A consumer toy brand sells remote-control cars to children of eight and over, and has them made under contract. Its buyers now ask for one toy that is two: a 1:18 sports car that rises into a standing robot at the press of a button, and folds back again. The robot needs a head, a chest and spread arms. Children play with both forms, so both must drive, turn and spin on the spot.

The toy is used indoors on hard, smooth floors. Children will grab the figure while it moves. It works with the brand's 2.4 GHz handset and its USB charging lead, which charges one 3.7 V lithium cell through a two-pin SM connector at 2.5 mm pitch.

The maker is a toy moulder with hand assembly. Its moulds may have side slides, but no lifters or unscrewing cores. Its bench presses push straight, on a clear axis.

| Need | Target or limit |
|---|---|
| Volume | 200,000 a year |
| Price aim, ex works, without handset | 7 US dollars |
| Size as a car | at most 250 x 105 x 75 mm |
| Height as a robot | at least 160 mm |
| Mass | at most 320 g |
| Speed, both forms | at least 0.8 m/s |
| Change of form | at most 3 s |
| Holding | stays up when switched off |
| Play on one charge | 0.4 h |
| Rough play | a 10 N push anywhere on the raised figure, base held, breaks nothing |
| Trim | stays on against a 50 N pull |
| Safety | EN 71-1 and EN IEC 62115; cell reached only with a tool |

---

**What rises and what stays down**

Both forms must drive, so the driven wheels have to stay on the floor. Tipping the whole car onto its tail takes them off it. It also lifts everything: 0.32 kg x 9.81 x 0.125 m = 0.39 N m for a car at the size and mass limits.

I leave the rear of the car on the floor as a base with motors, cell and board. Only the cabin, doors, bonnet and front wings rise, with what hangs on them, about 80 g. The base stands on two rear wheels, 78 mm apart at their middles, and a castor swivelling 90 mm ahead of them.

**Carrying the bonnet up level**

The bonnet should become the chest, so it must end level, 120 mm higher and 76 mm further back. A vertical slide would need at least two telescoping stages inside a 75 mm car, and a second movement to the rear. A single hinge would stand the bonnet on end, with the front wheels at the top.

A four-bar linkage does it with plain pins. The cabin is one bar and becomes the back; the waist is the other. The chest's travel is 142 mm, so a back that swings 90° is 142 / (2 sin 45°) = 100 mm long. A waist that swings 115° is 142 / (2 sin 57.5°) = 84 mm. The head is screwed to a flap on the back. As a car, the flap closes the bonnet's opening with the head beneath it. Raised, the flap's top stands at 180 mm.

**Arms that need no motors**

Each front wing, door and wheel forms an arm. Two more motors of 16.9 g would take a 290 g toy to 324 g, over the limit, and the price aim speaks against them too.

The waist already turns 115° against the chest, so I use that. A crank pin 5 mm from the chest pin slides a yoke by 2 x 5 cos 32.5° = 8.4 mm. The yoke works on an 8.2 mm lever and turns the arm bars through 54°. Two 45 mm bars a side form a parallelogram, which carries each arm 31 mm outward and keeps it parallel to the car.

**One lift motor, and a figure that stays up**

The load is greatest as the figure leaves the car's form. Chest and arms, about 47 g on a 98 mm lever, ask 0.045 N m. With back and waist I estimate 0.07 N m.

A spur train alone can be driven backwards, so only its friction would hold the figure. I put a worm first: its lead angle is 5.2°, so friction above about 0.09 holds it. The train gives 26 x 3.6 x 3.6 x 4 = 1,348:1. A 130 motor at 13,000 rpm then turns the back at 58°/s unloaded and about 48°/s loaded, or 1.9 s for the stroke. Its bridge limits it to 0.6 A, an estimated 0.47 N m at the hinge.

That would strain gears at the stops, so a spring clutch sits before the last stage. Its ramps slip at about 18 N x tan 36° x 3.9 mm x 4 = 0.2 N m at the back when greased. Dry, with drag on the sliding gear too, I estimate 0.43 N m, which puts 0.43 / 0.014 = 31 N on a sector tooth. A web ties the clutch's bearing to the post under the hinge, to keep that mesh closed.

There are no end switches. The controller sees the current rise at a stop and cuts the motor, which serves the price.

**Driving with the front wheels in the air**

A steered front axle is useless once it has risen with the arms. Each rear wheel has its own 130 motor instead, and the toy steers by the difference. Three stages of 26:10 give 17.6:1. At about 10,500 rpm under load, a 32 mm tyre turns at 600 rpm, or 1.0 m/s.

Each wheel gets about 0.7 mN m x 17.6 x 0.75 = 9 mN m in running, and about 34 at the 1.1 A limit. If rolling takes a tenth of the weight, a wheel needs 0.28 N / 2 x 16 mm = 2.2 mN m.

The 2.5 mm steel half axles run in plain moulded bearings. Half the toy's weight, 1.4 N, acts 8.6 mm outside the middle of the outer bearing and bends the axle to 8 MPa.

**Cell, board and wires**

A 14500 cell of 500 mAh lies across the base. Over 0.4 h it allows a mean of 1.25 A. Two wheel motors at their limit, with lamps and sound, draw about 2.3 A, below the cell's 3 A.

Board, motors, switch, lamps and speaker all sit in the base, so no wire crosses a joint. Pairs of 26 AWG wire run in clips and combs, clear of the wheels, to keyed plugs. The cell's SM plug has 45 mm of slack and comes out of the bay for charging. The bay's door has two tabs and a captive M2 screw in a brass insert, because it is opened at every charge.

**What 200,000 a year asks of the pieces**

- **Body and structure:** moulded ABS, mostly with 1.5 mm walls, 1° of draft outside and 0.7° on ribs. Side cores form the pin holes. The lips that guide the yoke shut off through windows below them, so they need no lifters.
- **Bars, yoke, castor and most gears:** moulded acetal, which slides well on steel and ABS. The worm wheel, clutch gear and sector are nylon, to run against acetal.
- **Arm bars:** symmetrical about half their height, so the left and right bars of each pair come from one mould.
- **Rims and thigh trims:** chromed ABS.
- **Axles, castor stem and clutch pin:** made from steel wire, headed where they need it. Other pins, motors, cell, switch, speaker and screws are bought.

**Assembly and service**

Wheels, gear shafts, clutch, arms and waist are built up first. The castor and wheel motors go into the chassis, and each shaft of the wheel drive rolls into mesh from above. The gear case closes the wheel drive. Then come the lift motor and its train, switch, lamps, speaker, board, cover and rear body.

The finished figure is lowered on and pinned at hinge and knees. Every pin goes in by a straight push. For repair, the hinge pin comes out through pockets in the rear body's shoulders.

**Check against the brief**

- **Volume:** not shown yet; every plastic piece is moulded, but mould cavities and assembly time are to be worked out.
- **Price:** not costed; that must be done before tooling. One lift motor, linked arms, plain bearings and no position sensors serve it.
- **Car size:** met, 223 x 93 x 64 mm over wing fin, mirrors and roof scoop, within 250 x 105 x 75.
- **Robot height:** met, 180 mm against 160.
- **Mass:** met by estimate, 290 g against 320 g; to be weighed.
- **Speed:** 1.0 m/s calculated in both forms; to be tested.
- **Turning and spinning:** by opposed wheels and the castor; to be tried in both forms.
- **Change of form:** 1.9 s calculated; to be tested.
- **Holding:** to be tested with a greased, worn worm; if it slips, it needs a smaller lead angle.
- **Play time:** to be tested against the 1.25 A mean.
- **Rough play:** to be tested. The back's stop lies only about 5 mm from the hinge, so 10 N at the top of the head puts 10 x 125 / 5 = 250 N on it. The roof edge, hinge lugs and cover must be calculated for that. An arm forced forward at its stop bears about 20 N by estimate.
- **Trim pull:** to be tested. The grille is held only by friction under two screws; its open slots must become closed holes.
- **Safety:** the door needs a screwdriver; the standards are to be tested. Blocked at the neck, the figure presses with about 0.43 / 0.1 = 4 N before a dry clutch slips; finger gaps are still to be checked.
- **Interfaces:** met for the charging plug, a two-pin SM at 2.5 mm; the radio isn't in the model yet, and is to be paired and tested.

Some weak spots remain. A dry clutch slips only just below what the motor can give, so the grease matters. This stays open: a softer spring must bring the dry slip well under 0.47 N m. Play lets the arms hang about 0.9 mm low. As a car, the front tyres are drawn 1.3 mm off the floor and do not carry. The castor fork clears the floor by 1 mm, so carpet is out. The bearings are unsealed.

design.py (build123d, millimetres) builds the pieces and their assembly, and ends with product, the parts list, where each made piece names the folder of its shop programs. Its other words: bodies: what moves as one, the first standing still; joins: how the copies of a body hold; joints: a tree, each at 0 in the pose drawn; stops: copies that meet at the end of a range; loops: pins that close a linkage; couples: gears, screws, belts and cables; rolls: how it runs on the floor; cables: drawn only; order: each copy with the way it comes from, and how far; show: about six seconds of the product at work; along: threaded on before the wire is fixed; yearly: how many are made in a year; spec: the ratings, loads, sizes and flows of such a product; drives: what moves each axis. Part 1 of 3:

FILE: design.py
"""Radio-controlled sports car, 1:18, that rises into a robot. It stands raised, facing -y, over its rear axle."""
import cmath
import functools
import math

from build123d import *


# Mouldings and their fastenings
WALL = 1.5
DRAFT, RIB_DRAFT = 1.0, 0.7  # degrees
PIN, AXLE = 2.0, 2.5  # steel gear and hinge pins; axles and main pivots
RUN, SNUG, TIGHT = 0.2, 0.12, 0.02  # a running bore is so much over its pin, a guiding one so much, a pressed one so much under
SCREW, PILOT, CLEAR, BOSS = 2.0, 1.6, 2.2, 4.4
PEG, PEG_HOLE = 1.9, 2.0  # cemented
HEAD_WELL, HEAD_SUNK = 4.2, 1.7  # a screw's head lies below the face
GEAR_RUN, SHAFT_SEAT = 0.15, PIN - TIGHT  # a gear's play on its shaft; the bore that is pressed on a motor's knurl
KNURL_RIDGES, KNURL_H, LEAD_IN = 10, 0.09, 0.8
SHAFTS = {"First gear pin": 17.5, "Worm wheel pin": 19.5, "Second gear pin": 25, "Lift pin": 44}
KNURLED_PINS = {  # diameter, length, knurl from and to
    "Knee pin": (AXLE, 18, (14, 17.5)), "Hinge pin": (AXLE, 32, (28.7, 31.5)), "Neck pin": (PIN, 6, (3.5, 5.6)), "Chest pin": (PIN, 45, (36, 38.9)),
    "Crank pin": (PIN, 38, (32.5, 35.4)), "Elbow pin": (PIN, 8.5, (0.4, 1.5)), "Roller pin": (PIN, 7.5, (6, 7.1)),
}

# Wheels
TYRE_D, TYRE_W, RIM_D, TRACK_OUT = 32.0, 11.2, 22.6, 44.5
AXLE_Z = TYRE_D / 2
SPOKES, SIPES, HUB_DEPTH, TYRE_SEAT, TYRE_GRIP, BEAD_D = 5, 30, 9.0, 3.7, 0.08, 21.0
HALF_AXLE, STUB, STEM, AXLE_END = 34.4, 14.1, 9.3, 42.0
PIN_HEAD, STUB_HEAD = 4.8, 4.2

# The four-bar linkage, as y + jz in the raised figure
TRAVEL = complex(-76, -120)  # the chest's way from figure to car
KNEE, NECK = complex(-65, 47), complex(-47, 153)
WAIST_SWING, BACK_SWING = 115, 90


def polar(radius, degrees):
    return cmath.rect(radius, math.radians(degrees))


def bar(swing):
    """From the foot to the head of a raised bar that carries the chest through TRAVEL by this swing."""
    return TRAVEL / (polar(1, swing) - 1)


HINGE = NECK - bar(BACK_SWING)  # the back on the base
CHEST_Z = -TRAVEL.imag  # the chest's pieces are drawn at their height in the car
WAIST_TOP = bar(WAIST_SWING)  # from the knee
BREAST = KNEE + WAIST_TOP - CHEST_Z * 1j  # the waist's pin in the chest
NAPE = NECK - CHEST_Z * 1j  # the back's pin in the chest

# Arm linkage: a crank on the waist pushes a yoke, which turns the front bar of each parallelogram
CRANK = polar(5.0, 90 - WAIST_SWING / 2)
YOKE_X, YOKE_Z = 17.8, BREAST.imag + 1.3
RUNNER_Y, RUNNER_H, RUNNER_BEVEL = (-8.2, 7.4), 1.5, 0.3  # the yoke's runners stay under both lips of the frame through the whole stroke
SHOULDERS = {"front": complex(26, BREAST.real), "rear": complex(23.6, -52)}  # x + jy
BAR_L, BAR_MID, BAR_W, BAR_H, BAR_WEB = 45.0, 41.5, 4.0, 5.0, 4.6  # high at the eyes, and between them
BAR_FLOAT = 0.06  # over and under each eye: an arm hangs 0.9 mm low at its elbows
BAR_Z = {"front": 19.5, "rear": 14.0}
BAR_BENDS = {"front": [(2.5, 11), (2.5, 39.5)], "rear": [(1.4, 14), (1.4, 29)]}
POST_D, POST_PILOT, EYE_WALL, ELBOW_D = {"front": 5.2, "rear": 4.0}, {"front": 7.6, "rear": 9.1}, 1.3, 5.0
POST_SHOULDER = {"front": 7.2, "rear": 5.3}
YOKE_PIN, LEVER_H, LEVER_WALL = 3.2, 2.4, 1.2  # the pin bears 27 N at the fist; pushed back, the arm slips the clutch at 10 to 20 N
LEVER = SHOULDERS["front"].real - YOKE_X
BAR_HALF = math.degrees(math.atan(CRANK.real / LEVER))
FOLDED = polar(BAR_L, 90 - BAR_MID + BAR_HALF)
SPREAD = polar(BAR_L, 90 - BAR_MID - BAR_HALF) - FOLDED
FRONT_AXLE = complex(-44, AXLE_Z + 0.3)  # in the folded arm
ARM_RISE = 1.0  # the arm stands so high in the chest; the castor carries the car, and all play leaves the front tyres 0.5 mm off the floor

# Gears: (module, teeth, profile shift)
PINION, DRIVE_GEAR, LIFT_GEAR, WORM_WHEEL = (0.5, 10, 0.3), (0.5, 26, -0.3), (0.5, 36, -0.3), (0.5, 26, 0)
LIFT_PINION, SECTOR = (0.7, 10, 0.3), (0.7, 40, -0.3)
GEAR_W, BACKLASH, GEAR_HUB = 2.5, 0.1, 6.4
WORM_R, WORM_L, WORM_LEAD = 2.75, 8.0, math.pi * WORM_WHEEL[0]


def centres(a, b):
    return a[0] * (a[1] + b[1]) / 2


DRIVE_Y = [k * centres(PINION, DRIVE_GEAR) for k in range(4)]  # axle, second gear, first gear, motor
DRIVE_X = [7.6, 4.3, 1.0, 1.0]  # the inner face of each
STEP_GEAR_L, AXLE_GEAR_L, DRIVE_MOTOR_X = 6.4, 6.0, 10.0
LIFT_Z = 39.0
CLUTCH_Y = HINGE.real - math.sqrt(centres(LIFT_PINION, SECTOR) ** 2 - (HINGE.imag - LIFT_Z) ** 2)
IDLER_Y = CLUTCH_Y - centres(PINION, LIFT_GEAR)
WORM_WHEEL_Y = IDLER_Y - centres(PINION, LIFT_GEAR)
WORM_WHEEL_X, IDLER_X, CLUTCH_X, SECTOR_X = (-6.7, 7.7), (5.2, 24.0), (11.3, 19.0), (13.7, 17.2)
WORM_WHEEL_W, WORM_WHEEL_TAIL, THRUST_LAND = 3.0, 1.75, 0.1
LIFT_MOTOR = (WORM_WHEEL_X[0] + WORM_WHEEL_W / 2, -47.6, LIFT_Z - WORM_R - WORM_WHEEL[0] * WORM_WHEEL[1] / 2)
DOGS, DOG_H, DOG_RAMP = 6, 0.6, math.tan(math.radians(60))  # the flanks lean 60 degrees from the axis, far from locking
SPRING_SEAT, SPRING_L, SPRING_FREE, SPRING_D, SPRING_WIRE = 1.2, 5.4, 8.2, 6.0, 0.7
CLUTCH_HUB, CLUTCH_HUB_L, CLUTCH_PIN_L, WASHER_T = 4.3, 5.0, 44.5, 0.5
SECTOR_FROM, SECTOR_TEETH, SECTOR_PEGS, SECTOR_PEG_D = 147, 13, [polar(8.5, 150), polar(8.5, 192)], 3.0
MOTOR_D, MOTOR_FLATS, MOTOR_L, MOTOR_CAP, MOTOR_SHAFT_L, MOTOR_BOSS, MOTOR_TAB = 20.1, 15.1, 25.0, 5.0, 9.0, 6.1, 6.6  # size 130

# Chassis
FLOOR = 4.3
DECK = FLOOR + WALL
CUP_TOP, CUP_D = DECK + HEAD_SUNK, 6.4  # round the screws in the underside
FLOOR_PLAN = [(0, -77.5), (25, -77.5), (30.5, -75.5), (31.5, -68), (38.5, -66), (39.5, -18.5), (31.5, -18.5), (31.5, 22), (0, 22)]
TAIL_PLAN, TAIL_TOP = [(0, 17.4), (39.8, 17.4), (39.3, 31), (32.5, 44.5), (19, 49), (0, 49)], 27.5
BAY_X, BAY_Y, BAY_ROOF = 27.0, (-63.0, -20.0), 20.3
CELL_D, CELL_L, CELL_Y, PLUG_Y = 14.2, 52.4, -46.5, -30.5
DOOR_SCREW, DOOR_TAB_X, LEAD_HOLE = (0, -59.2), 14.0, (-25.5, -17.5, -28.3, -21.3)  # the lead's XH plug passes the hole
INSERT_D, INSERT_L, RETAINER_D, RETAINER_T = 3.0, 4.0, 4.0, 0.5  # the door's M2 screw goes into brass, and stays in the door
DOOR_BOSS_Z = CUP_TOP + RETAINER_T + 0.1
NOSE_PLAN, NOSE_Z = [(0, -94), (4.5, -94), (11.3, -80), (11.3, -72.5), (0, -72.5)], (7.6, 13.6)
CASTOR_Y, TRAIL, ROLLER_D, ROLLER_W = -90.0, 5.4, 6.6, 3.6
SWITCH_AT, SWITCH_Z, SWITCH_EARS, SWITCH_TRAVEL = (-34.8, -39.0), 9.2, 7.5, 3.0
LAMP_AT, SKIRT_Z, ANKLE_AT = (34.8, -60.5), 13.0, (19.2, -74.0)
COVER_POSTS, COVER_SEAT, SPIGOT, PILLAR_D = [(8.7, -23.0), (-23.4, -36.0)], 39.0, 1.2, 7.2  # the first stands under the hinge, beside the sector
COMB_Y, COMB_Z, COMB_SLOTS, CLIP_AT, WIRE_SLOT = -14.5, 33.9, (20.0, 17.5, 15.0), (33.4, -50.0, 21.0), 1.1  # they keep the wires from the wheels
STRAKES, KEEL = [(11.5, 44), (17, 43)], [(0, 23), (6, 23), (2.6, 38), (4.6, 44), (0, 48)]
SUMP_PANELS = [(-12, 12, 4, 19), (-13, 13, -16, 2), (15, 25, -4, 5), (-25, -15, -4, 5), (15, 23, 7, 15), (-24, -16, -11, -6)]
PILLARS = [(25.5, -15.5, 44.0), (21.0, 39.5, 32.0)]  # x, y, top
CASE_SCREWS, CASE_Z = [(22.0, 10.0), (-22.0, 10.0), (0, 38.0)], 26.2
SPEAKER_AT = (0, 45.6, 16.0)
BOARD_AT, BOARD_SIZE, BOARD_T, BOARD_HOLE, BOARD_REST_Y = (0, 16.0, 32.0), (54.0, 38.0), 1.6, (24.0, 3.0), 16.0
SOCKETS = {  # JST PH: between the two pins, and the turn from facing forward
    "lift": (2.6, -12.7, 0), "right lamp": (-13.2, -12.7, 0), "left lamp": (20, -12.7, 0),
    "right motor": (-20.7, 11, -90), "left motor": (20.7, 11, 90), "speaker": (0, 12.7, 180),
}
POWER_SOCKETS = {"cell": (-5.3, -9.8, 0), "switch": (-21.1, -9.8, 0)}  # JST XH, for the leads that carry the whole current
SOCKET_REACH, SOCKET_H, POWER_REACH, POWER_H, WIRE, WIRE_BEND = 8.2, 4.8, 11.2, 6.1, 1.0, 3.6

# Loudspeaker, as sold
SPEAKER_D = 20  # outside diameter
SPEAKER_H = 4  # depth over all
SPEAKER_RIM = 1.6  # width of the gasket on the rim
SPEAKER_RIM_H = 0.5  # gasket thickness
SPEAKER_TRAY = 2  # basket depth, rim to floor
SPEAKER_FLOOR = 14.6  # diameter of the basket's floor
SPEAKER_CUP = 10  # magnet cup diameter
SPEAKER_VENT = 1.6  # vents in the floor

# Chassis cover: corners of each block on the left side
COVER_TOP = 51.0
HOUSING = [(30.6, -19.3, SKIRT_Z), (30.6, -67, SKIRT_Z), (30, -19.8, 43), (30.2, -66.6, 31), (30, -64.7, 43), (27.8, -64.2, 46), (24.5, -58, COVER_TOP), (24.5, -20, COVER_TOP)]
APRON = [(14.5, -60, 14), (14.5, -71.6, 14), (14.2, -71.2, 21.3), (14.2, -60, 23)]
BREASTPLATE = [(11, -60, 45.6), (11, -64, 45.6), (11.1, -69.6, 33.4), (11.3, -69.9, 20), (11.3, -60, 20)]  # the sloping panel between the shins
CHEEK = [(25.2, -69.6, DECK), (31.2, -69.6, DECK), (31.2, -61, DECK), (25.2, -61, DECK), (25.9, -68.8, 50.5), (28.2, -68.8, 50.5), (30.4, -68.8, 48), (30.4, -61.8, 48), (28.2, -61.8, 50.5), (25.9, -61.8, 50.5)]
SHIN = [(13, -72.6, DECK), (26, -72.6, DECK), (13, -60, DECK), (26, -60, DECK), (13.4, -72.2, 27), (25.6, -72.2, 27), (15.3, -67.5, 37), (24.6, -67.5, 37), (15.3, -60.6, 37), (24.6, -60.6, 37)]
ANKLE = [(13.2, -80, DECK), (14.6, -81.6, DECK), (23.8, -81.6, DECK), (25.3, -80, DECK), (13.2, -68, DECK), (25.3, -68, DECK), (13.6, -79, 21), (14.9, -80.2, 21), (23.5, -80.2, 21), (24.9, -79, 21), (14, -78.6, 22.3), (24.5, -78.6, 22.3), (13.8, -68.6, 25.3), (24.7, -68.6, 25.3)]
FOOT = [(13.1, -77.9, 3.5), (25.4, -77.9, 3.5), (13.1, -84, 3.5), (25.4, -84, 3.5), (15.8, -95, 3.5), (24.2, -95, 3.5), (13.3, -77.8, 10.3), (25.2, -77.8, 10.3), (13.3, -83.8, 9.6), (25.2, -83.8, 9.6), (16, -94.8, 8.3), (24, -94.8, 8.3)]
KNEE_POCKET = [(-76, 31.6), (-63, 38.2), (-56.6, 38.2), (-56.2, 58), (-76, 58)]
KNEE_X, TOE_WINDOW = (12.0, 25.0), (17.7, 22.3, 4.7, 6.7)
TOWER_X, LUG_X, LUG_R, HUB_X = (6.6, 11.1), (11.5, 13.5), 12.5, 15.2

# Rear body: y at the sill, lean, then x and z from the middle down to the sill
SILL_Z = 9.0
REAR_ROWS = [
    (50.5, -0.1, [(0, 39.5), (14, 39.5), (21, 40), (26.5, 40), (30, 36), (32, 24), (33, SILL_Z)]),
    (38, -0.04, [(0, 42.5), (15, 42.5), (24, 43), (31, 43), (35, 38.3), (37.3, 24.5), (38.2, SILL_Z)]),
    (22, 0, [(0, 46.5), (16, 46.3), (26, 46), (35, 45.5), (40, 40), (41.8, 26), (42.6, SILL_Z)]),
    (5, 0.02, [(0, 51), (17, 50.4), (27, 49.4), (36.3, 48), (42, 41.5), (43.7, 27), (44.3, SILL_Z)]),
    (-14, 0.1, [(0, 56), (18, 55), (27, 53), (36.7, 50), (42.2, 43), (43.6, 27), (44.2, SILL_Z)]),
    (-35, 0.31, [(0, 58), (18, 57), (28, 55), (36, 51.8), (42, 43.3), (43.2, 26), (43.9, SILL_Z)]),
    (-56, 0.6, [(0, 58), (18, 57), (28, 55), (34, 52.3), (42, 40), (42.9, 24), (43.6, SILL_Z)]),
]
INTAKE_ROWS = [  # the flank turns in to the recess in which the door lies
    REAR_ROWS[-1],
    (-71, 0.8, [(0, 57.8), (18, 56.6), (27, 54.6), (31, 52), (38, 42), (39.2, 24), (39.8, SILL_Z)]),
    (-73, 0.8, [(0, 57.7), (18, 56.4), (26, 54.3), (29, 50.6), (34.2, 38.5), (35.3, 24), (36, SILL_Z)]),
    (-80, 0.73, [(0, 57), (18, 55.8), (25, 54), (28, 51), (32.9, 40), (33.8, 24), (34.3, SILL_Z)]),
]
SILL = [(42, -18, SILL_Z), (44.7, -18, SILL_Z), (44.4, -18.5, 17), (42, -18.5, 18.2), (44.3, -67.8, SILL_Z), (44, -67.5, 14), (34, -67.8, SILL_Z), (35.5, -65, 17), (42, -50, 18.6)]
SILL_TAB = [(39.4, -73.4, SILL_Z), (39.2, -73.1, 13), (33, -73.4, SILL_Z), (33, -72, 15), (39.4, -66, SILL_Z), (39.2, -66.3, 15), (33, -66, SILL_Z), (33, -66.3, 16)]
ARCH_R, NOTCH_X, NOTCH_Y = 17.6, 18.4, -16.5
LEDGE = [(37.4, -40.6, 44.4), (38.2, -46.7, 41.6), (38.4, -47, 37), (30.6, -46.8, 45.6), (30.6, -42.5, 46.4), (30.6, -47.1, 37), (38.4, -40.6, 37), (30.6, -42.5, 37)]  # behind the door's tip
INTAKE = [(30.4, -38.6), (27.4, -44.4), (30, -45.2), (34.6, -41.4)]
PIN_WAY, PIN_WAY_Z = 3.0, HINGE.imag - 1.4  # half width and floor of the pocket in each shoulder, through which the hinge pin goes in
TONGUE_X, TONGUE_Z = (39.9, 41.9), (11.6, 17.4)  # on each door; it runs into a funnel in the sill, which holds the door shut
FUNNEL = [(38.4, -74), (43.4, -74), (43.4, -68.2), (TONGUE_X[1] + 0.15, -66), (TONGUE_X[1] + 0.15, -62.6), (TONGUE_X[0] - 0.15, -62.6), (TONGUE_X[0] - 0.15, -66)]
SCOOP = [(38, -1), (41, -19), (38, -14), (37, -10)]
QUARTER_LIGHT = [(30.5, -33.5), (36.5, -36), (35.5, -41), (30, -37.5)]
DECK_PLAN = [(0, -9), (17, -6), (25, -10), (32.5, -20), (36, -30), (39, -39.5), (41, -36.5), (38.8, -27), (37, -20), (34.5, -6), (34, 6), (12, 22), (0, 24)]
WING_X, WING_PEG, FIN_PEG, DECK_PEG = 35.5, (35.5, 17.0), (0, 31.0), (22.0, 4.0)
WING_PLATE = [(12.5, 45.5), (29, 55), (41, 53.8), (40, 46.5), (27, 45.6), (22, 42), (13, 42)]
WING_ROWS = [(0, 26, 48, 52.7), (11, 25.5, 45, 52.7), (20, 27, 41, 52), (WING_X, 27.5, 39.5, 51.6)]  # x, leading and trailing edge, z
WING_FIN = [(27.6, 42), (27.2, 52.6), (28.5, 54.6), (53, 55.6), (52, 53), (38, 47), (36, 40)]

# Cabin, as it lies in the car: y, then x and z from the middle down to the belt line
CABIN_ROWS = [
    (-127, [(0, 36.8), (12, 36.8), (24, 37.2), (31, 37.6), (34.6, 37.5)]),
    (-113, [(0, 44.4), (12, 44), (24, 42.6), (31, 40.5), (34.7, 38.3)]),
    (-99, [(0, 52.2), (12, 51.6), (23.5, 49.2), (30.6, 43.6), (34.9, 37.8)]),
    (-85, [(0, 59), (12, 58.5), (23.5, 55.6), (30.8, 48), (35, 39)]),
    (-71, [(0, 62.4), (13, 62), (25, 59), (31.9, 51), (35.2, 42)]),
    (-57, [(0, 63), (13, 62.6), (25.3, 59.8), (31.8, 52.6), (34.8, 45.2)]),
    (-43, [(0, 62.6), (13, 62.2), (25, 60), (31.3, 54.6), (34, 48.8)]),
    (-29, [(0, 61.6), (13, 61.3), (24.6, 59.8), (30.6, 55.6), (33, 51.5)]),
    (-19, [(0, 60.6), (13, 60.4), (24.3, 59.4), (30.1, 56), (32.3, 53)]),
]
HEEL = HINGE.real + HINGE.imag - COVER_TOP - 0.09  # the roof's rear edge, which stands on the cover when the figure is up
CABIN_PLAN = [(0, -124.4), (11, -124.4), (22, -123), (31, -121.3), (38, -120.5), (38, -50), (31, -47), (25.5, -38), (18, -37), (17.6, -23), (11.4, -22), (10.6, HEEL), (0, HEEL)]
WINDSCREEN = [(0, -121), (12, -121), (28.5, -117.5), (23.5, -100), (19.5, -86), (0, -88)]
SIDE_WINDOW, WINDOW_SILL = [(36, -116), (26.8, -98), (26.5, -76), (28, -58), (36, -51)], [(-117, 39.4), (-92, 41.5), (-50, 53)]
ROOF_SCOOP = [(0, -66), (5.5, -62), (3, -32), (0, -32)]
FLAP_SIDE = [(-46, 38.6, 3.8), (-49, 37.6, 3.8), (-61, 33.8, 2.4), (-74.3, 26.8, 1.6)]  # y and z in the chest, thickness
FLAP_PLAN = [(0, -74.3), (6.6, -74.3), (9.2, -71), (9.9, -61.5), (8.9, -60.8), (9.9, -50), (9.9, -46), (0, -46)]
NECK_LUG_X, NAPE_LUG_X, NECK_SCREW, HEAD_KEY = (7.3, 9.9), (10.5, 13.3), complex(-2.8, -0.9), (6.7, 14.3)

# Head, from the neck pin: y, half width, chin, crown
HEAD_ROWS = [(4, 9, 3.8, 24.9), (-1, 8.8, 4, 24.7), (-5.5, 8.4, 4.3, 24.3), (-8.8, 7.3, 5, 23), (-11, 5.2, 7, 20.5), (-12.2, 2.4, 10, 17)]
CREST = [(0, -13.6, 12.6), (1.3, -12.9, 15), (0, -13.9, 17), (0, -12, 22), (1.7, -11.2, 21.6), (0, -7, 25.4), (2.3, -7, 24.9), (1.8, -7, 12.3)]
HORN = [(2.4, -12.7, 15), (3.4, -12.2, 17.6), (5.6, -10.3, 21), (7.2, -9.8, 18.4), (6.4, -6, 23.2), (8.7, -6, 19.2), (2.6, -6, 14.6)]
EAR = [(9.7, -1, 8.5), (9.7, -1, 15), (9.2, -5.5, 9.5), (9.2, -5.5, 14), (7.8, -7, 12), (7.7, -1, 7), (7.7, -1, 17)]
JAW = [(3.2, -11.6, 7), (3.8, -11.9, 9.8), (6.8, -9.4, 10.6), (6.3, -8.8, 6.2), (7.6, -5, 11), (6.8, -5, 5.4), (3, -6, 6.6)]
MASK = [(0, -13, 10.8), (2.8, -12.2, 10.4), (0, -12, 5.2), (2.4, -11, 5.2), (2.8, -7, 4.8), (3, -9, 10.6)]
EYE = [(1.6, -11.3, 12.6), (5.6, -9.4, 13.6), (5.2, -9.6, 12), (1.8, -11.4, 11.6), (1.4, -14, 12.9), (6, -14, 14), (5.5, -14, 11.7), (1.6, -14, 11.3)]

# Bonnet: x at the rear edge and at the lip, then y and z along that line
BONNET_ROWS = [
    (0, 0, [(-50, 37.6), (-61, 33.8), (-73.5, 27.2), (-85, 20), (-93.5, 14.6)]),
    (13, 4.5, [(-50, 37.6), (-61, 33.6), (-72, 27), (-83, 20), (-92, 14.4)]),
    (15.5, 9.5, [(-49.7, 37.3), (-61, 32.4), (-72, 25.6), (-81.5, 19.2), (-89.5, 14.2)]),
    (22, 20, [(-48.2, 38), (-59, 33), (-68, 27.2), (-76, 21.8), (-83, 16.8)]),
    (30.5, 30.5, [(-46.6, 39.2), (-56, 35), (-64, 29), (-71, 24.6), (-77, 20.2)]),
]
BONNET_WING = [(13, -73.4, 24.6), (27.6, -65, 30.2), (28.2, -64.8, 27.9), (29.6, -75.6, 20.9), (29.2, -75.2, 21.7), (20.5, -80.5, 18.3), (20, -71, 24.6)]
COWL = [(12, -51), (29, -47.6), (29.5, -52.5), (12, -59.5)]
NOSE_RIDGE = [(0, -75.2, 27.1), (7.4, -75.2, 25), (0, -93.2, 14.7), (3.6, -91.8, 14.2)]
VENT = [(16.5, -70.6), (26.4, -64.6), (25.6, -63.4), (16, -69.6)]
HEAD_NOTCH = [(0, -75), (7, -75), (9.9, -71.4), (10.6, -61), (10.5, -44), (0, -44)]
CHIN_Z = 6.5
POD_ROWS = [  # the lamp pods
    (-46.5, -0.02, [(28, CHIN_Z), (29, 37.9), (32, 39.7), (38, 38.9), (42.5, 33), (44.3, CHIN_Z)]),
    (-55, 0, [(28.1, CHIN_Z), (29.1, 34.7), (33.3, 37.3), (39.6, 36), (43, 29.5), (44.3, CHIN_Z)]),
    (-63, 0, [(28.4, CHIN_Z), (29.3, 29), (33.4, 33.2), (39, 31.2), (42.2, 23), (43.5, CHIN_Z)]),
    (-70, 0, [(28.9, CHIN_Z), (29.6, 24.5), (32.7, 28.6), (36.6, 26.5), (39.6, 18.5), (40.8, CHIN_Z)]),
    (-76.5, 0.02, [(29.6, CHIN_Z), (30.1, 20.2), (31.8, 23.6), (33.9, 22), (35.9, 15), (36.7, CHIN_Z)]),
    (-81.6, 0.06, [(30.3, CHIN_Z), (30.6, 17.6), (31.2, 19.4), (32, 18.6), (32.4, 13), (32.7, CHIN_Z)]),
]
POD_WALL = [(29, -78.4, CHIN_Z), (30.6, -78.4, CHIN_Z), (29, -71.4, CHIN_Z), (30.6, -71.4, CHIN_Z), (28.85, -78.2, 18.6), (30.8, -78.2, 18.6), (28.8, -71.2, 23.2), (30.8, -71.2, 23.2)]
LAMP = [(40.4, -58.4), (35.1, -63.4), (32.1, -69.8), (30.8, -75), (31.6, -80.4), (35.2, -76), (39.2, -67)]
LENS = [(39.2, -62.5), (35.2, -68.6), (32.4, -78.6), (36.9, -71)]
NOSE_SCREW, GRILLE_Z = (5.5, -85.0), (9.4, 10.9)
GRILLE_BAR = [(0, -93.4, 9.4), (8.5, -89.6, 9.4), (20, -82.6, 10.8), (28.4, -77.7, 12.5)]
FIN = [(7.6, -90.4, 12.1), (8.9, -90.3, 12.3), (14.2, -92.7, 5.2), (15.4, -92.6, 5.2), (7.4, -86, 12), (9.2, -86, 12.4), (21.4, -83, 9.4), (20.6, -82, 11.4), (19.4, -81.6, 9.2), (20, -78.8, 11.3), (8.5, -85.8, 9.8)]
SPLITTER_PLAN = [(0, -91.5), (8, -89.6), (16, -88.2), (25, -86.5), (34, -83), (41.3, -77.8), (45.5, -66.8), (23.2, -66.8), (23.2, -76), (17, -79), (0, -79)]
WINGLET_PLAN, WINGLET = [(41.2, -77.6), (45.3, -67), (43.8, -67), (39.8, -77.1)], [(-78, 6), (-66, 6), (-67, 8.5), (-73, 16), (-76, 14)]

# Arm, folded: y, then x and z from the sill up to the edge of the window
DOOR_ROWS = [
    (-38, [(44.6, 10), (44.6, 14), (44.4, 20), (43.8, 31), (41.3, 35.4), (36.4, 36.2)]),
    (-25, [(44.4, 10), (44.5, 13.6), (43.6, 18), (43, 30), (41, 34), (37, 34.7)]),
    (-13, [(44.2, 10.5), (44.5, 14.6), (42.4, 18.5), (42.6, 31), (41, 34.8), (37, 35.5)]),
    (1, [(44, 11.2), (44.5, 16.6), (41.8, 20), (41.7, 33.4), (40.6, 37.4), (36.2, 38.2)]),
    (15, [(43.6, 12), (44.2, 18), (40.8, 21.5), (40, 36), (39.8, 40), (35.2, 41)]),
    (28, [(43, 13), (43.4, 19), (39.6, 23), (38.4, 38.6), (39.2, 42.4), (33.8, 43.6)]),
]
FENDER_ROWS = [  # the crown over the wheel: y, then x and z from the flank to the inside
    (-57, [(42.9, 22), (42.6, 27), (41, 28.2), (36, 28.5), (35.6, 22)]),
    (-52, [(44, 24), (43.5, 30.4), (41.2, 33.1), (36, 33.6), (35.6, 24)]),
    (-45, [(44.4, 26), (43.9, 31.2), (41.4, 35.5), (36, 36), (35.6, 26)]),
    (-36.5, [(43.8, 26), (43.5, 31), (41.1, 35), (36.5, 35.8), (35.8, 26)]),
]
DOOR_EDGE = [(7, 5), (7, 18), (4, 20.4), (10, 24), (22.5, 38.4), (27.8, 39.8), (27.8, 50), (40, 50), (40, 5)]
WELL_X, WELL_R, WELL_LIP, WELL_OUT = 31.3, 18.1, 41.6, 43.4
WELL_PANEL = [(-55, 20.4), (-52.5, 26), (-46, 29.6), (-39, 28.6), (-35, 24.6), (-34.5, 20.4)]
MIRROR = [(37.2, -16, 38.4), (37.2, -12.6, 38.3), (38.4, -15.2, 42.8), (38.4, -12.5, 43), (41, -17.6, 40.4), (43.8, -16.6, 42.4), (43.8, -12.8, 42.6), (46.4, -13, 40.6), (46.2, -15.4, 40.2), (43.8, -16.4, 39), (43.8, -12.9, 38.9)]
MIRROR_ARM = [(36.9, -17.6, 34.4), (36.9, -12.6, 34.4), (40.8, -17.4, 34), (40.8, -12.8, 34), (38, -15.8, 39.4), (38, -12.9, 39.4), (42.4, -15.7, 39.4), (42.4, -13, 39.4)]
FIST_X, FIST_Y, FIST_Z = 27.3, (-55.2, -30.0), (7.2, 18.4)
TONGUE = [(43.3, 3), (43.3, 7.5), (TONGUE_X[1], 7.7), (TONGUE_X[1], 11), (41.2, 12.6), (40.6, 12.6), (TONGUE_X[0], 11), (TONGUE_X[0], 5.6), (41.6, 3)]
SHELF = [(25.5, CHIN_Z), (31.2, CHIN_Z), (31.2, CHIN_Z + 0.6), (29, FIST_Z[0] + ARM_RISE + 0.33), (25.5, FIST_Z[0] + ARM_RISE + 0.33)]  # the closing fist rides up on it

# Waist, from the knee pin: corners of each block on the left side
RIDGE_Y, RIDGE_SLOPE, THIGH_Y, KNEE_Y = -14.5, 0.33, -5.5, -3.8


def ridge(x, z, proud=0.0):
    """A point on the V-shaped front of the waist, or so much proud of it."""
    return x, RIDGE_Y + RIDGE_SLOPE * abs(x) - proud, z


TORSO = [(20.8, -2.5, 32.5), (21, 3, 32.3), (21, 3, 34.6), (7.1, 3, 23.6), (20.8, -2.5, 42), (19.3, -2.5, 62), (16.6, -2.5, 69.5), (7, -2.5, 24), *(ridge(x, z) for x, z in [(19.5, 34), (19.5, 42), (17.8, 62), (15.5, 68.8), (0, 68.8), (0, 25), (6, 25)])]
THIGH = [(12.1, 3, 12.8), (24.9, 3, 12.8), (20.9, 3, 34), (5.5, 3, 34), (24.3, -1.5, 13.1), (20.4, -1.5, 33.7), (12.3, THIGH_Y, 13.4), (22, THIGH_Y, 13.4), (17.5, THIGH_Y, 33.5), (6, THIGH_Y, 33.5)]
KNEE_BLOCK = [(x, y, z) for x in KNEE_X for y, z in [(3, -3.8), (3, 13.8)]] + [(x, y, z) for x in (KNEE_X[0] + 0.2, KNEE_X[1] - 0.2) for y, z in [(KNEE_Y, -2), (KNEE_Y, 13.5), (-2, -3.6)]]
POST_X = (13.4, 16.6)
BELLY = [(0, 43.4), (5.9, 44.5), (8.5, 50.5), (12.7, 52.2), (15.5, 59), (22.3, 64.6), (22, 65.4), (17.2, 66), (16.8, 67.8), (0, 67.5)]
BELLY_SHIELD = [(0, 46.6), (4.3, 47.3), (6.3, 52.6), (11.3, 54.4), (13, 58.6), (0, 58.6)]
BELLY_BADGE = [(0, 55, 1), (10.4, 63, 1), (10.4, 67, 1), (0, 67, 1), (0, 56.4, 3.6), (0, 66.4, 3.4), (3.6, 66.4, 3.1), (9.6, 63.6, 2), (9.6, 66.5, 2)]
BELLY_WING = [(4, 57.4, 1), (7.5, 55.6, 1), (21.3, 64.7, 1), (16.5, 65.6, 1), (11, 65, 1), (7.4, 58, 2.9), (16.5, 64.4, 2.3)]
HIP = [(0, 17), (4.7, 20.6), (5.8, 24.8), (21, 34.3), (21.7, 42.4), (11, 40.5), (10.4, 36.6), (8.6, 35.3), (6.3, 36.6), (5.4, 39.9), (0, 39.9)]
HIP_BANDS = [[(6.2, 27), (19.6, 34.8), (15, 35), (6.2, 30.4)], [(6.2, 31.6), (14.2, 35.9), (14.8, 40.3), (11.9, 39.8), (11.2, 35.9), (6.2, 33.6)], [(15.9, 36.3), (20.3, 35.9), (20.8, 41.4), (16.2, 40.6)]]
COD = [(0, 17.6, 1), (4.2, 21, 1), (4.8, 28, 1), (0, 30.4, 1), (0, 19.5, 2.8), (0, 29.2, 3.2), (1.6, 20.6, 2.8), (1.6, 28.6, 3.1)]
BUCKLE = [(0, 32.4, 1), (5, 34, 1), (5, 39.4, 1), (0, 39.4, 1), (0, 34.6, 2.4), (3, 35.2, 2.6), (3, 38.4, 2.3), (0, 38.4, 2)]
BELLY_PEGS, HIP_PEGS = [(8, 62), (0, 49)], [(14, 36), (0, 30)]
TRIM_AT, TRIM_LEAN, TRIM_L, TRIM_RIBS, TRIM_PEG = (14.4, 21.0), 21, 12.5, 5, 3.5
KNEE_MID, KNEE_PEGS = sum(KNEE_X) / 2, (3.5, 10.0)


# ---------------------------------------------------------------- features that the pieces share
PLAN, SIDE, FRONT = Plane.XY, Plane.YZ, Plane.XZ


def xy(point):
    return point.real, point.imag


def inset(points, by, closed=True):
    """The outline moved to its left by so much; a closed one moves inward."""
    p = [complex(*q) for q in points]
    if closed and sum((a.conjugate() * b).imag for a, b in zip(p, p[1:] + p[:1])) < 0:
        by = -by
    normals = [1j * (b - a) / abs(b - a) for a, b in zip(p, p[1:] + p[:1] if closed else p[1:])]
    pairs = zip(normals[-1:] + normals, normals) if closed else zip(normals[:1] + normals, normals + normals[-1:])
    return [xy(q + by * (m + n) / (1 + (m.conjugate() * n).real)) for q, (m, n) in zip(p, pairs)]


def whole(half):
    """An outline from its left half, which starts and ends on the middle line."""
    points = half + [(-x, y) for x, y in half[-2:0:-1]]
    return [b for a, b, c in zip(points[-1:] + points, points, points[1:] + points[:1]) if b[0] or not a[1] == b[1] == c[1]]


def prism(points, start, end, plane=PLAN, draft=DRAFT):
    """An outline drawn from start to end, growing smaller by its draft."""
    far = inset(points, abs(end - start) * math.tan(math.radians(draft)))
    wires = [Wire.make_polygon([plane.from_local_coords((*p, at)) for p in ring]) for ring, at in ((points, start), (far, end))]
    return Solid.make_loft(wires, True) if draft else Solid.extrude(Face(wires[0]), plane.z_dir * (end - start))


def block(u0, u1, v0, v1, start, end, plane=PLAN, draft=DRAFT):
    return prism([(u0, v0), (u1, v0), (u1, v1), (u0, v1)], start, end, plane, draft)


def rib(u0, u1, v0, v1, tip, root, plane=PLAN):
    """A rib of this size at its tip."""
    return block(u0, u1, v0, v1, tip, root, plane, -RIB_DRAFT)


def boss(u, v, d, tip, root, plane=PLAN, draft=RIB_DRAFT):
    """A round boss of this size at its tip."""
    at = Plane(plane.from_local_coords((u, v, tip)), z_dir=plane.z_dir * (root - tip))
    length = abs(root - tip)
    return Solid.make_cone(d / 2, d / 2 + length * math.tan(math.radians(draft)), length, at) if draft else Solid.make_cylinder(d / 2, length, at)


def bore(u, v, d, start, end, plane=PLAN):
    return boss(u, v, d, start, end, plane, 0)


def led_in(u, v, d, mouth, end, plane=PLAN, draft=0.0):
    """A bore of this size at its end, with a lead-in at its mouth."""
    way = math.copysign(1, end - mouth)
    return boss(u, v, d, end, mouth - way * 0.1, plane, draft).fuse(boss(u, v, d - 0.2, mouth + way * 0.4, mouth - way * 0.1, plane, 45))


def pin_hole(u, v, d, start, end, plane=SIDE):
    """A cross hole that a side core forms, with a lead-in at its outer end."""
    way = math.copysign(1, end - start)
    return bore(u, v, d, start, end, plane).fuse(boss(u, v, d - 0.2, end - way * LEAD_IN, end, plane, 45))


def screw_well(x, y, mouth, seat):
    """The room for a screw that goes in from below, up to the seat of its head and through the wall above."""
    return boss(x, y, HEAD_WELL, seat, mouth - 0.1).fuse(bore(x, y, CLEAR, seat - 0.5, seat + WALL + 1))


def saddle(y, z, d, x0, x1, plane=SIDE):
    """A bearing that is open upward."""
    return bore(y, z, d, x0, x1, plane).fuse(prism([(y - d / 2, z), (y + d / 2, z), (y + d / 2 + 0.3, z + 4), (y - d / 2 - 0.3, z + 4)], x0, x1, plane, 0))


def wire_slot(x, y, z):
    """A slot, open upward, in which two wires lie one over the other."""
    return block(x - WIRE_SLOT / 2, x + WIRE_SLOT / 2, y - 2, y + 2, z - WIRE - 0.2, z + 4, draft=-RIB_DRAFT)


def facets(points):
    """A faceted block through these corners."""
    return ConvexPolyhedron(points, mode=Mode.PRIVATE).solid()


def across(points):
    """The corners of the left side with those of the right."""
    return points + [(-x, y, z) for x, y, z in points if x]


def cored(points, axis=2, wall=WALL):
    """Corners of the room inside a faceted block that is open downward (axis 2) or to the rear (axis 1)."""
    low, high = ([f(p[k] for p in points) for k in range(3)] for f in (min, max))
    return [tuple(p[k] + (wall if axis == 1 else -wall) if k == axis else p[k] + wall * (low[k] + high[k] - 2 * p[k]) / (high[k] - low[k]) for k in range(3)) for p in points]


def both(*solids):
    return [*solids, *(s.mirror(Plane.YZ) for s in solids)]


def join(*solids):
    add(list(solids))


def cut(*solids):
    add(list(solids), mode=Mode.SUBTRACT)


def creased(points, smooth=()):
    """A closed section with a crease at each point but those listed as smooth."""
    edges, run = [], [points[0]]
    for k, point in enumerate([*points[1:], points[0]], 1):
        run.append(point)
        if k not in smooth:
            edges.append(Edge.make_spline([Vector(p) for p in run]) if len(run) > 2 else Edge.make_line(*run))
            run = [point]
    return Wire(edges)


def skin(points, wall):
    """The inside of a half section that runs from the middle line outward."""
    line = [(-x, z) for x, z in points[:0:-1]] + points
    return inset(line, -wall, closed=False)[len(points) - 1:]


def tooth_outline(gear, first=0, count=None, backlash=BACKLASH):
    """Involute teeth of 20 degrees, the first on +x: for each its points from root to root."""
    module, teeth, shift = gear
    pitch = module * teeth / 2
    base, root, tip = pitch * math.cos(math.radians(20)), pitch + module * (shift - 1.25), pitch + module * (min(shift, 0.2) + 1)
    involute = lambda r: math.sqrt(max((r / base) ** 2 - 1, 0)) - math.acos(min(base / r, 1))
    half = lambda r: (module * (math.pi / 2 + 2 * shift * math.tan(math.radians(20))) - backlash / 2) / (2 * pitch) + involute(pitch) - involute(r)
    radii = [root, (max(root, base) + tip) / 2 - 0.1 * module, tip]
    return [[xy(cmath.rect(r, 2 * math.pi * k / teeth + side * half(r))) for side, rs in ((-1, radii), (1, radii[::-1])) for r in rs] for k in range(first, first + (count or teeth))]


def toothed(gear, count=None, close=(), backlash=BACKLASH):
    """The face of a gear, or of a sector that is closed through further points."""
    teeth = tooth_outline(gear, 0, count, backlash)
    edges = []
    for t, following in zip(teeth, teeth[1:] + [None]):
        edges += [Edge.make_three_point_arc(*t[:3]), Edge.make_line(t[2], t[3]), Edge.make_three_point_arc(*t[3:])]
        way = [t[5], following[0]] if following else [t[5], *close, teeth[0][0]]
        edges += [Edge.make_line(a, b) for a, b in zip(way, way[1:])]
    return Face(Wire(edges))


# ---------------------------------------------------------------- the car's panels
@functools.cache
def rear_form(wall=0.0):
    """The rear body as a solid; with a wall, the room inside it."""
    def section(y, lean, points, shift=0.0):
        half = skin(points, wall) if wall else points
        half = [*half[:-1], (half[-1][0] + 0.04, SILL_Z - 1)] if wall else half
        ring = [(-x, z) for x, z in half[:0:-1]] + half
        return creased([(x, y + shift + lean * (z - SILL_Z), z) for x, z in ring], (1, 4, 8, 11))
    rear = Solid.make_loft([section(*row, -wall * (k == 0)) for k, row in enumerate(REAR_ROWS)])
    shifts = (0, 1.1 * wall, 1.1 * wall, -0.4 * wall)
    return rear.fuse(Solid.make_loft([section(*row, s) for row, s in zip(INTAKE_ROWS, shifts)], True))


def arch(y, z, radius, x0, x1):
    """A wheel arch that widens downward."""
    a, b = (complex(y, z) + polar(radius, angle) for angle in (4, 176))
    foot = [(a.real + 0.07 * z, 0), (b.real - 0.07 * z, 0)]
    outline = creased([(x0, *p) for p in (xy(b), *foot[::-1], xy(a))]).edges()[:3]
    return Solid.extrude(Face(Wire([*outline, Edge.make_three_point_arc((x0, *xy(a)), (x0, y, z + radius), (x0, *xy(b)))])), (x1 - x0, 0, 0))


def raised(form, outline, height):
    """A panel that stands proud of a form, inside an outline seen from above."""
    return prism(outline, 0, 70, draft=0) & form.translate((0, 0, height))


def sunk(form, outline, depth):
    return prism(outline, 20, 70, draft=0) - form.translate((0, 0, -depth))


def pin_ways():
    return both(block(NOTCH_X - 2, 38, HINGE.real - PIN_WAY, HINGE.real + PIN_WAY, PIN_WAY_Z, 62, draft=-DRAFT))


def make_rear_body():
    with BuildPart() as body:
        add(rear_form())
        cut(*both(sunk(rear_form(), SCOOP, 0.7), sunk(rear_form(), QUARTER_LIGHT, 0.6), sunk(rear_form(), INTAKE, 0.7)))
        cut(prism([(-72, 0), (-71.4, 30), (-90, 30), (-90, 0)], -50, 50, SIDE, 0))
        join(*both(facets(SILL), facets(SILL_TAB), facets(LEDGE)))
        cut(rear_form(WALL))
        cut(*both(prism([(34, -66), (42.8, -66), (42.4, -44), (34, -44)], SILL_Z - 1, 13.2)))  # the sills are cored
        cut(*both(prism(FUNNEL, SILL_Z + WALL, 22, draft=-DRAFT)))
        y = HINGE.real
        join(*both(block(NOTCH_X - 1, 31, y - PIN_WAY - WALL, y + PIN_WAY + WALL, PIN_WAY_Z - 1.4, 60, draft=-DRAFT) & rear_form(WALL / 2)))
        cut(*pin_ways())
        cut(arch(0, AXLE_Z, ARCH_R, -50, 50), block(-50, 50, 0, 60, 0, TAIL_TOP + 0.3))
        cut(block(-NOTCH_X, NOTCH_X, -60, NOTCH_Y, 50, 62, draft=-DRAFT))  # for the hinge of the back
        for x, y, z in PILLARS:
            join(*both(boss(x, y, BOSS, z, 60) & rear_form(WALL / 2)))
            cut(*both(led_in(x, y, PILOT, z, z + 5.5)))
        cut(*both(bore(*WING_PEG, PEG_HOLE + 0.1, 40, 50), bore(*DECK_PEG, PEG_HOLE + 0.1, 45, 55)), bore(*FIN_PEG, PEG_HOLE + 0.1, 40, 50))
    return body.part


def make_deck():
    with BuildPart() as deck:
        add(prism(whole(DECK_PLAN), 38, 62, draft=0) & rear_form(-1.25))
        for y in (-2, 4, 10, 16):  # louvres over the engine
            join(*both(raised(rear_form(-1.25), [(2, y), (18 - y / 2, y - 2), (18 - y / 2, y + 0.5), (2, y + 2.5)], 0.7)))
        cut(rear_form(-0.06), *pin_ways())
        join(*both(boss(*DECK_PEG, PEG, 48.0, 50.7)))
    return deck.part


def make_wing():
    def plate(outline, x, blade):
        """An upright plate, thickest where the blade meets it."""
        section = [(x + side * half, z) for side, rows in ((1, 1), (-1, -1)) for half, z in [(1, blade - 13), (1.18, blade), (1.1, blade + 5)][::rows]]
        return prism(outline, x - 2, x + 2, SIDE, 0) & prism(section, -60, 0, FRONT, 0)
    with BuildPart() as wing:
        rows = [(-x, *rest) for x, *rest in WING_ROWS[:0:-1]] + WING_ROWS
        add(Solid.make_loft([creased([(x, y0, z - 1.1), (x, y0, z), (x, (y0 + y1) / 2, z + 0.7), (x, y1, z + 1), (x, y1, z - 0.1), (x, (y0 + y1) / 2, z - 0.9)], (2, 5)) for x, y0, y1, z in rows], True))
        join(*both(plate(WING_PLATE, WING_X, 51.55)), plate(WING_FIN, 0, 52.65))
        cut(rear_form().translate((0, 0, 0.06)))
        join(*both(boss(*WING_PEG, PEG_HOLE - 0.1, 43.5, 46.8)), boss(*FIN_PEG, PEG_HOLE - 0.1, 41.5, 45))
    return wing.part


@functools.cache
def cabin_form(wall=0.0):
    def section(y, points):
        half = skin(points, wall) if wall else points
        ring = [(-x, z) for x, z in half[:0:-1]] + half
        return creased([(x, y, z) for x, z in [*ring, (half[-1][0] - 6, 25), (6 - half[-1][0], 25)]], (1, 3, 4, 5, 7))
    return Solid.make_loft([section(*row) for row in CABIN_ROWS])


def cabin_bores():
    """The cross holes of the back, which side cores form: y, z, diameter, x from and to."""
    pegs = [(*xy(HINGE + peg * polar(1, BACK_SWING)), SECTOR_PEG_D, LUG_X[0] - 0.4, LUG_X[1] + 0.2) for peg in SECTOR_PEGS]
    return [(*xy(NECK + TRAVEL), PIN + RUN, NECK_LUG_X[0] - 0.3, NECK_LUG_X[1] + 0.3), (*xy(HINGE), AXLE + 0.05, LUG_X[0] - 0.4, HUB_X + 0.4), *pegs]


def make_back():
    def section(y, points):
        outer, inner = ([(-x, z) for x, z in half[:0:-1]] + half for half in (points, skin(points, WALL)))
        return creased([(x, y, z) for x, z in outer + inner[::-1]], (1, 3, 4, 5, 7, 10, 12, 13, 14, 16))
    nape, ahead = NECK + TRAVEL, TRAVEL.real
    with BuildPart() as back:
        add(Solid.make_loft([section(*row) for row in CABIN_ROWS]) & prism(whole(CABIN_PLAN), 64, 30, draft=-RIB_DRAFT))
        cut(sunk(cabin_form(), whole(WINDSCREEN), 0.4))
        cut(*both((prism(SIDE_WINDOW, 20, 70, draft=0) & prism([*WINDOW_SILL, (-50, 66), (-117, 66)], 20, 40, SIDE, 0)) - cabin_form().translate((-0.2, 0, -0.4))))
        join(raised(cabin_form(), whole(ROOF_SCOOP), 0.8) - cabin_form(WALL / 2) - block(-9, 9, -70, -25, -1, 40, draft=0))
        flap = [(y + ahead, z) for y, z, _ in FLAP_SIDE] + [(y + ahead, z - t) for y, z, t in FLAP_SIDE[::-1]]  # it closes the bonnet over the head
        join(prism(flap, -11, 11, SIDE, 0) & prism([(x, y + ahead) for x, y in whole(FLAP_PLAN)], 20, 45, draft=0))
        eye = [(nape.real - 3.6, nape.imag + 3.2), *(xy(nape + polar(2.6, a)) for a in range(190, 360, 20)), (nape.real + 3, nape.imag + 6.9)]
        join(*both(prism(eye, 5, 12, SIDE, 0) & rib(NECK_LUG_X[0] + 0.1, NECK_LUG_X[1] - 0.2, -140, -110, 29, 42)))
        gusset = [(nape.real + 1.2, nape.imag - 2.1), (nape.real + 24, 50.2), (nape.real + 24, 52), (nape.real + 1.8, 52)]
        join(*both(prism(gusset, 5, 12, SIDE, 0) & rib(NECK_LUG_X[0] + 0.3, NECK_LUG_X[1] - 0.4, -140, -90, 29, 53) & cabin_form(WALL / 2)))
        join((block(-17, 17, nape.real - 0.8, nape.real + 8, 36, 48, draft=-RIB_DRAFT) & cabin_form(WALL / 2)) - cabin_form(2.4))  # the edge is thicker where the flap leaves it
        join(rib(-HEAD_KEY[0], HEAD_KEY[0], nape.real - HEAD_KEY[1] - 0.6, nape.real - HEAD_KEY[1] + 0.6, 29.4, 32.4))  # it keeps the head from turning
        seat = nape + NECK_SCREW * polar(1, BACK_SWING)
        join(boss(0, seat.real, BOSS, seat.imag, 42) & cabin_form(WALL / 2).fuse(block(-4, 4, -127, -118, 26, 37, draft=0)))
        cut(led_in(0, seat.real, PILOT, seat.imag, seat.imag + 5.6))
        toe = [(-44.5, 61.4), (-43.6, COVER_TOP + 0.03), (-40.8, COVER_TOP + 0.03)]  # it lands on the cover in the car
        fan = [*toe, xy(HINGE + polar(LUG_R, 200)), xy(HINGE + polar(LUG_R, 240)), xy(HINGE + polar(LUG_R, 300)), xy(HINGE + polar(3.1, 350)), (-22, 60.1), (-30, 60.6)]
        join(*both(Solid.extrude(Face(creased([(9, *p) for p in fan], (4,))), (7, 0, 0)) & rib(LUG_X[0] + 0.2, LUG_X[1] - 0.2, -45, -10, 42, 62)))
        spine = [(-42, 52.4), (-66, 61), (-66, 64), (-42, 64)]  # the lug runs out into the roof
        join(*both(prism(spine, 9, 16, SIDE, 0) & rib(LUG_X[0] + 0.25, LUG_X[1] - 0.25, -70, -35, 52, 64) & cabin_form(WALL / 2)))
        hub = [(HINGE.real - 2.5, 60.3), *(xy(HINGE + polar(2.4, a)) for a in range(180, 361, 30)), (HINGE.real + 2.5, 59.9)]
        join(prism(hub, -12.5, -16, SIDE, 0) & rib(0.1 - HUB_X, -12.6, -30, -20, 52, 62))  # it seats the hinge pin on the right, as the sector does on the left
        cut(*both(*(pin_hole(*hole) for hole in cabin_bores())))
    return back.part

def make_head():
    def form(wall):
        def section(y, half, chin, crown):
            half, chin, crown = half - wall, chin + wall, crown - wall
            left = [(0.62 * half, chin + 0.08 * (crown - chin)), (half, (chin + crown) / 2), (0.68 * half, crown - 0.14 * (crown - chin))]
            ring = [(0, chin), *left, (0, crown), *((-x, z) for x, z in left[::-1])]
            return Wire([Edge.make_spline([Vector(x, y + wall, z) for x, z in ring], periodic=True)])
        return Solid.make_loft([section(*row) for row in (HEAD_ROWS[:-1] if wall else HEAD_ROWS)])

    def ridged(corners):
        """Each ridge runs out to the back of the head, with draft."""
        return facets(corners + [(1.03 * x, 5, 14 + 1.03 * (z - 14)) for x, _, z in corners])
    y, z = xy(NECK_SCREW)
    flap = [xy((complex(a, b - t - 0.2) - NAPE) * polar(1, -BACK_SWING)) for a, b, t in FLAP_SIDE]
    with BuildPart() as head:
        add(form(0))
        join(ridged(across(CREST)), ridged(across(MASK)), *both(ridged(HORN), ridged(EAR), ridged(JAW)))
        cut(*both(facets(EYE)))
        join(block(-6.4, 6.4, -3.7, 3.2, -y, 1.7 - y, FRONT, 0), facets(across([(3.4, y - 2.4, 3.25), (3.4, y - 2.4, 6), (3.4, y - 1.7, 3.1), (3.55, 4, 3.3), (3.55, 4, 6.2)])))  # neck
        cut(form(WALL), prism([*flap, (10, 28), (10, -1)], -12, 12, SIDE, 0), bore(0, z, CLEAR, 0, 8, FRONT))
    return head.part


@functools.cache
def bonnet_form(depth):
    """The bonnet's middle panel, so thick."""
    def section(side, x0, x1, points):
        (y0, _), (y1, _) = points[0], points[-1]
        return creased([(side * (x0 + (x1 - x0) * (y - y0) / (y1 - y0)), y, z) for y, z in points + [(y, z - depth) for y, z in points[::-1]]], (1, 2, 3, 6, 7, 8))
    return Solid.make_loft([section(-1, *row) for row in BONNET_ROWS[:0:-1]] + [section(1, *row) for row in BONNET_ROWS], True)


@functools.cache
def pod_form(wall=0.0):
    def section(y, lean, points):
        if wall:
            points = inset(points, -wall, closed=False)
            points = [(points[0][0] - 0.04, CHIN_Z - 1), *points[1:-1], (points[-1][0] + 0.04, CHIN_Z - 1)]
        return creased([(x, y + 0.6 * wall + (lean + 0.01 * wall) * (z - CHIN_Z), z) for x, z in points], (4,))
    return Solid.make_loft([section(*row) for row in (POD_ROWS[:-1] if wall else POD_ROWS)])


def bonnet_bores():
    return [(*xy(NAPE), PIN - TIGHT, NAPE_LUG_X[0] - 0.3, NAPE_LUG_X[1] + 0.3)]


def make_bonnet():
    with BuildPart() as bonnet:
        add(pod_form())
        join(raised(pod_form(), LAMP, 0.7), raised(pod_form(), LENS, 1.3))
        cut(pod_form(WALL))
        cut(prism([(-40, 0), (-40, 41), (-46.6, 38.3), (-56, 34.1), (-64, 28.1), (-71.3, 23.5), (-72, 0)], 20, 31.2, SIDE, 0))
        cut(arch(FRONT_AXLE.real - 3, FRONT_AXLE.imag, WELL_R + 2.2, 31, 50), prism([(37, -46), (37.3, -49.6), (40.4, -52.4), (45, -54), (45, -46)], 0, 45, draft=0))
        mirror(about=Plane.YZ)
        join(bonnet_form(1.8))
        under = bonnet_form(30).translate((0, 0, -0.8))
        join(*both(facets(BONNET_WING + [(x, y, z - 3) for x, y, z in BONNET_WING]) - under, raised(bonnet_form(1.8), COWL, 0.5)))
        join(facets(across(NOSE_RIDGE + [(x, y, z - 3) for x, y, z in NOSE_RIDGE])) - under)
        join(*both(facets(POD_WALL)))  # the pod's wall under the lip
        cut(prism(whole(HEAD_NOTCH), 20, 42, draft=0), *both(prism(VENT, 20, 34, draft=0)))
        cut(*both(boss(*xy(SHOULDERS["front"]), 8.2, BAR_Z["front"] + BAR_H + 0.2, 22), boss(YOKE_X, BREAST.real - CRANK.real, 6.6, BAR_Z["front"] + (BAR_H + LEVER_H) / 2 + 0.3, 21)))  # clear of the bar's eye and lever
        for name, at in SHOULDERS.items():  # posts for the arm bars
            z, shoulder = BAR_Z[name] - BAR_FLOAT, BAR_Z[name] + BAR_H + BAR_FLOAT
            join(*both(boss(*xy(at), POST_D[name] - 0.12, z + 0.25, shoulder + 0.2), boss(*xy(at), POST_D[name] - 0.6, z, z + 0.25, draft=45), boss(*xy(at), POST_SHOULDER[name], shoulder, 42, draft=0.8) & under))
            cut(*both(led_in(*xy(at), PILOT - 0.1, z, z + POST_PILOT[name], draft=RIB_DRAFT)))
        spar = [(12.1, -52), (12.1, -76), NOSE_SCREW]  # from the neck lug to the nose screw
        join(*both(boss(*NOSE_SCREW, BOSS, GRILLE_Z[1], 30) & under, prism(inset(spar, 0.9, closed=False) + inset(spar, -0.9, closed=False)[::-1], 13, 40, draft=-RIB_DRAFT) & bonnet_form(5).translate((0, 0, -0.8))))
        cut(*both(led_in(*NOSE_SCREW, PILOT - 0.1, GRILLE_Z[1], GRILLE_Z[1] + 5, draft=RIB_DRAFT)))
        eye = [(-56, 34.4), *(xy(NAPE + polar(2.5, a)) for a in range(255, 460, 25)), (-50.4, 36.6)]
        join(*both(prism(eye, 9, 15, SIDE, 0) & rib(NAPE_LUG_X[0] + 0.2, NAPE_LUG_X[1], -60, -40, 30, 39)))
        cut(*both(*(pin_hole(*hole) for hole in bonnet_bores())))
    return bonnet.part


def make_grille():
    low, high = GRILLE_Z
    with BuildPart() as grille:
        for (x0, y0, z0), (x1, y1, z1) in zip(GRILLE_BAR, GRILLE_BAR[1:]):
            join(*both(facets([(x - 0.03 * depth * (x > 25), y + depth, z + rise + way * 0.015 * (y + depth + 94)) for x, y, z in ((x0, y0, z0), (x1, y1, z1)) for depth in (0, 4) for rise, way in ((0.15, -1), (1.35, 1))])))
        join(*both(facets(FIN)))
        join(*both(block(21, 23.6, 11.5, 15, 78.2, 81, FRONT, 0)))  # struts of the upper intake
        join(block(-9, 9, low, high, -NOSE_SCREW[1] - 2.6, 89.7, FRONT, 0.55))  # the tab that the nose screws clamp
        x, y = NOSE_SCREW
        cut(*both(prism([(x - 1.15, y - 1.2), (x + 1.15, y - 1.2), (x + 1.25, y + 4), (x - 1.25, y + 4)], low - 1, high + 0.5, draft=0)))
    return grille.part


def make_splitter():
    with BuildPart() as splitter:
        add(prism(whole(SPLITTER_PLAN), CHIN_Z - WALL, CHIN_Z, draft=0))
        join(*both(prism(WINGLET_PLAN, 5.5, 17, draft=0.8) & prism(WINGLET, 38, 47, SIDE, 0)))
        join(*both(prism([(17.6, -80.6), (28.4, -74.6), (27.8, -73.4), (17, -79.4)], CHIN_Z - 0.5, 9)))  # back of the lower intake
        cut(*both(bore(*NOSE_SCREW, CLEAR, 0, 10)))
    return splitter.part


def elbow(name):
    return SHOULDERS[name] + FOLDED


def arm_bores():
    """The upright holes of the elbows, which side cores form: x, y, diameter, z from and to."""
    return [(*xy(elbow(name)), PIN - TIGHT, z - ARM_RISE + BAR_H + 2.3, z - ARM_RISE - 2) for name, z in BAR_Z.items()]
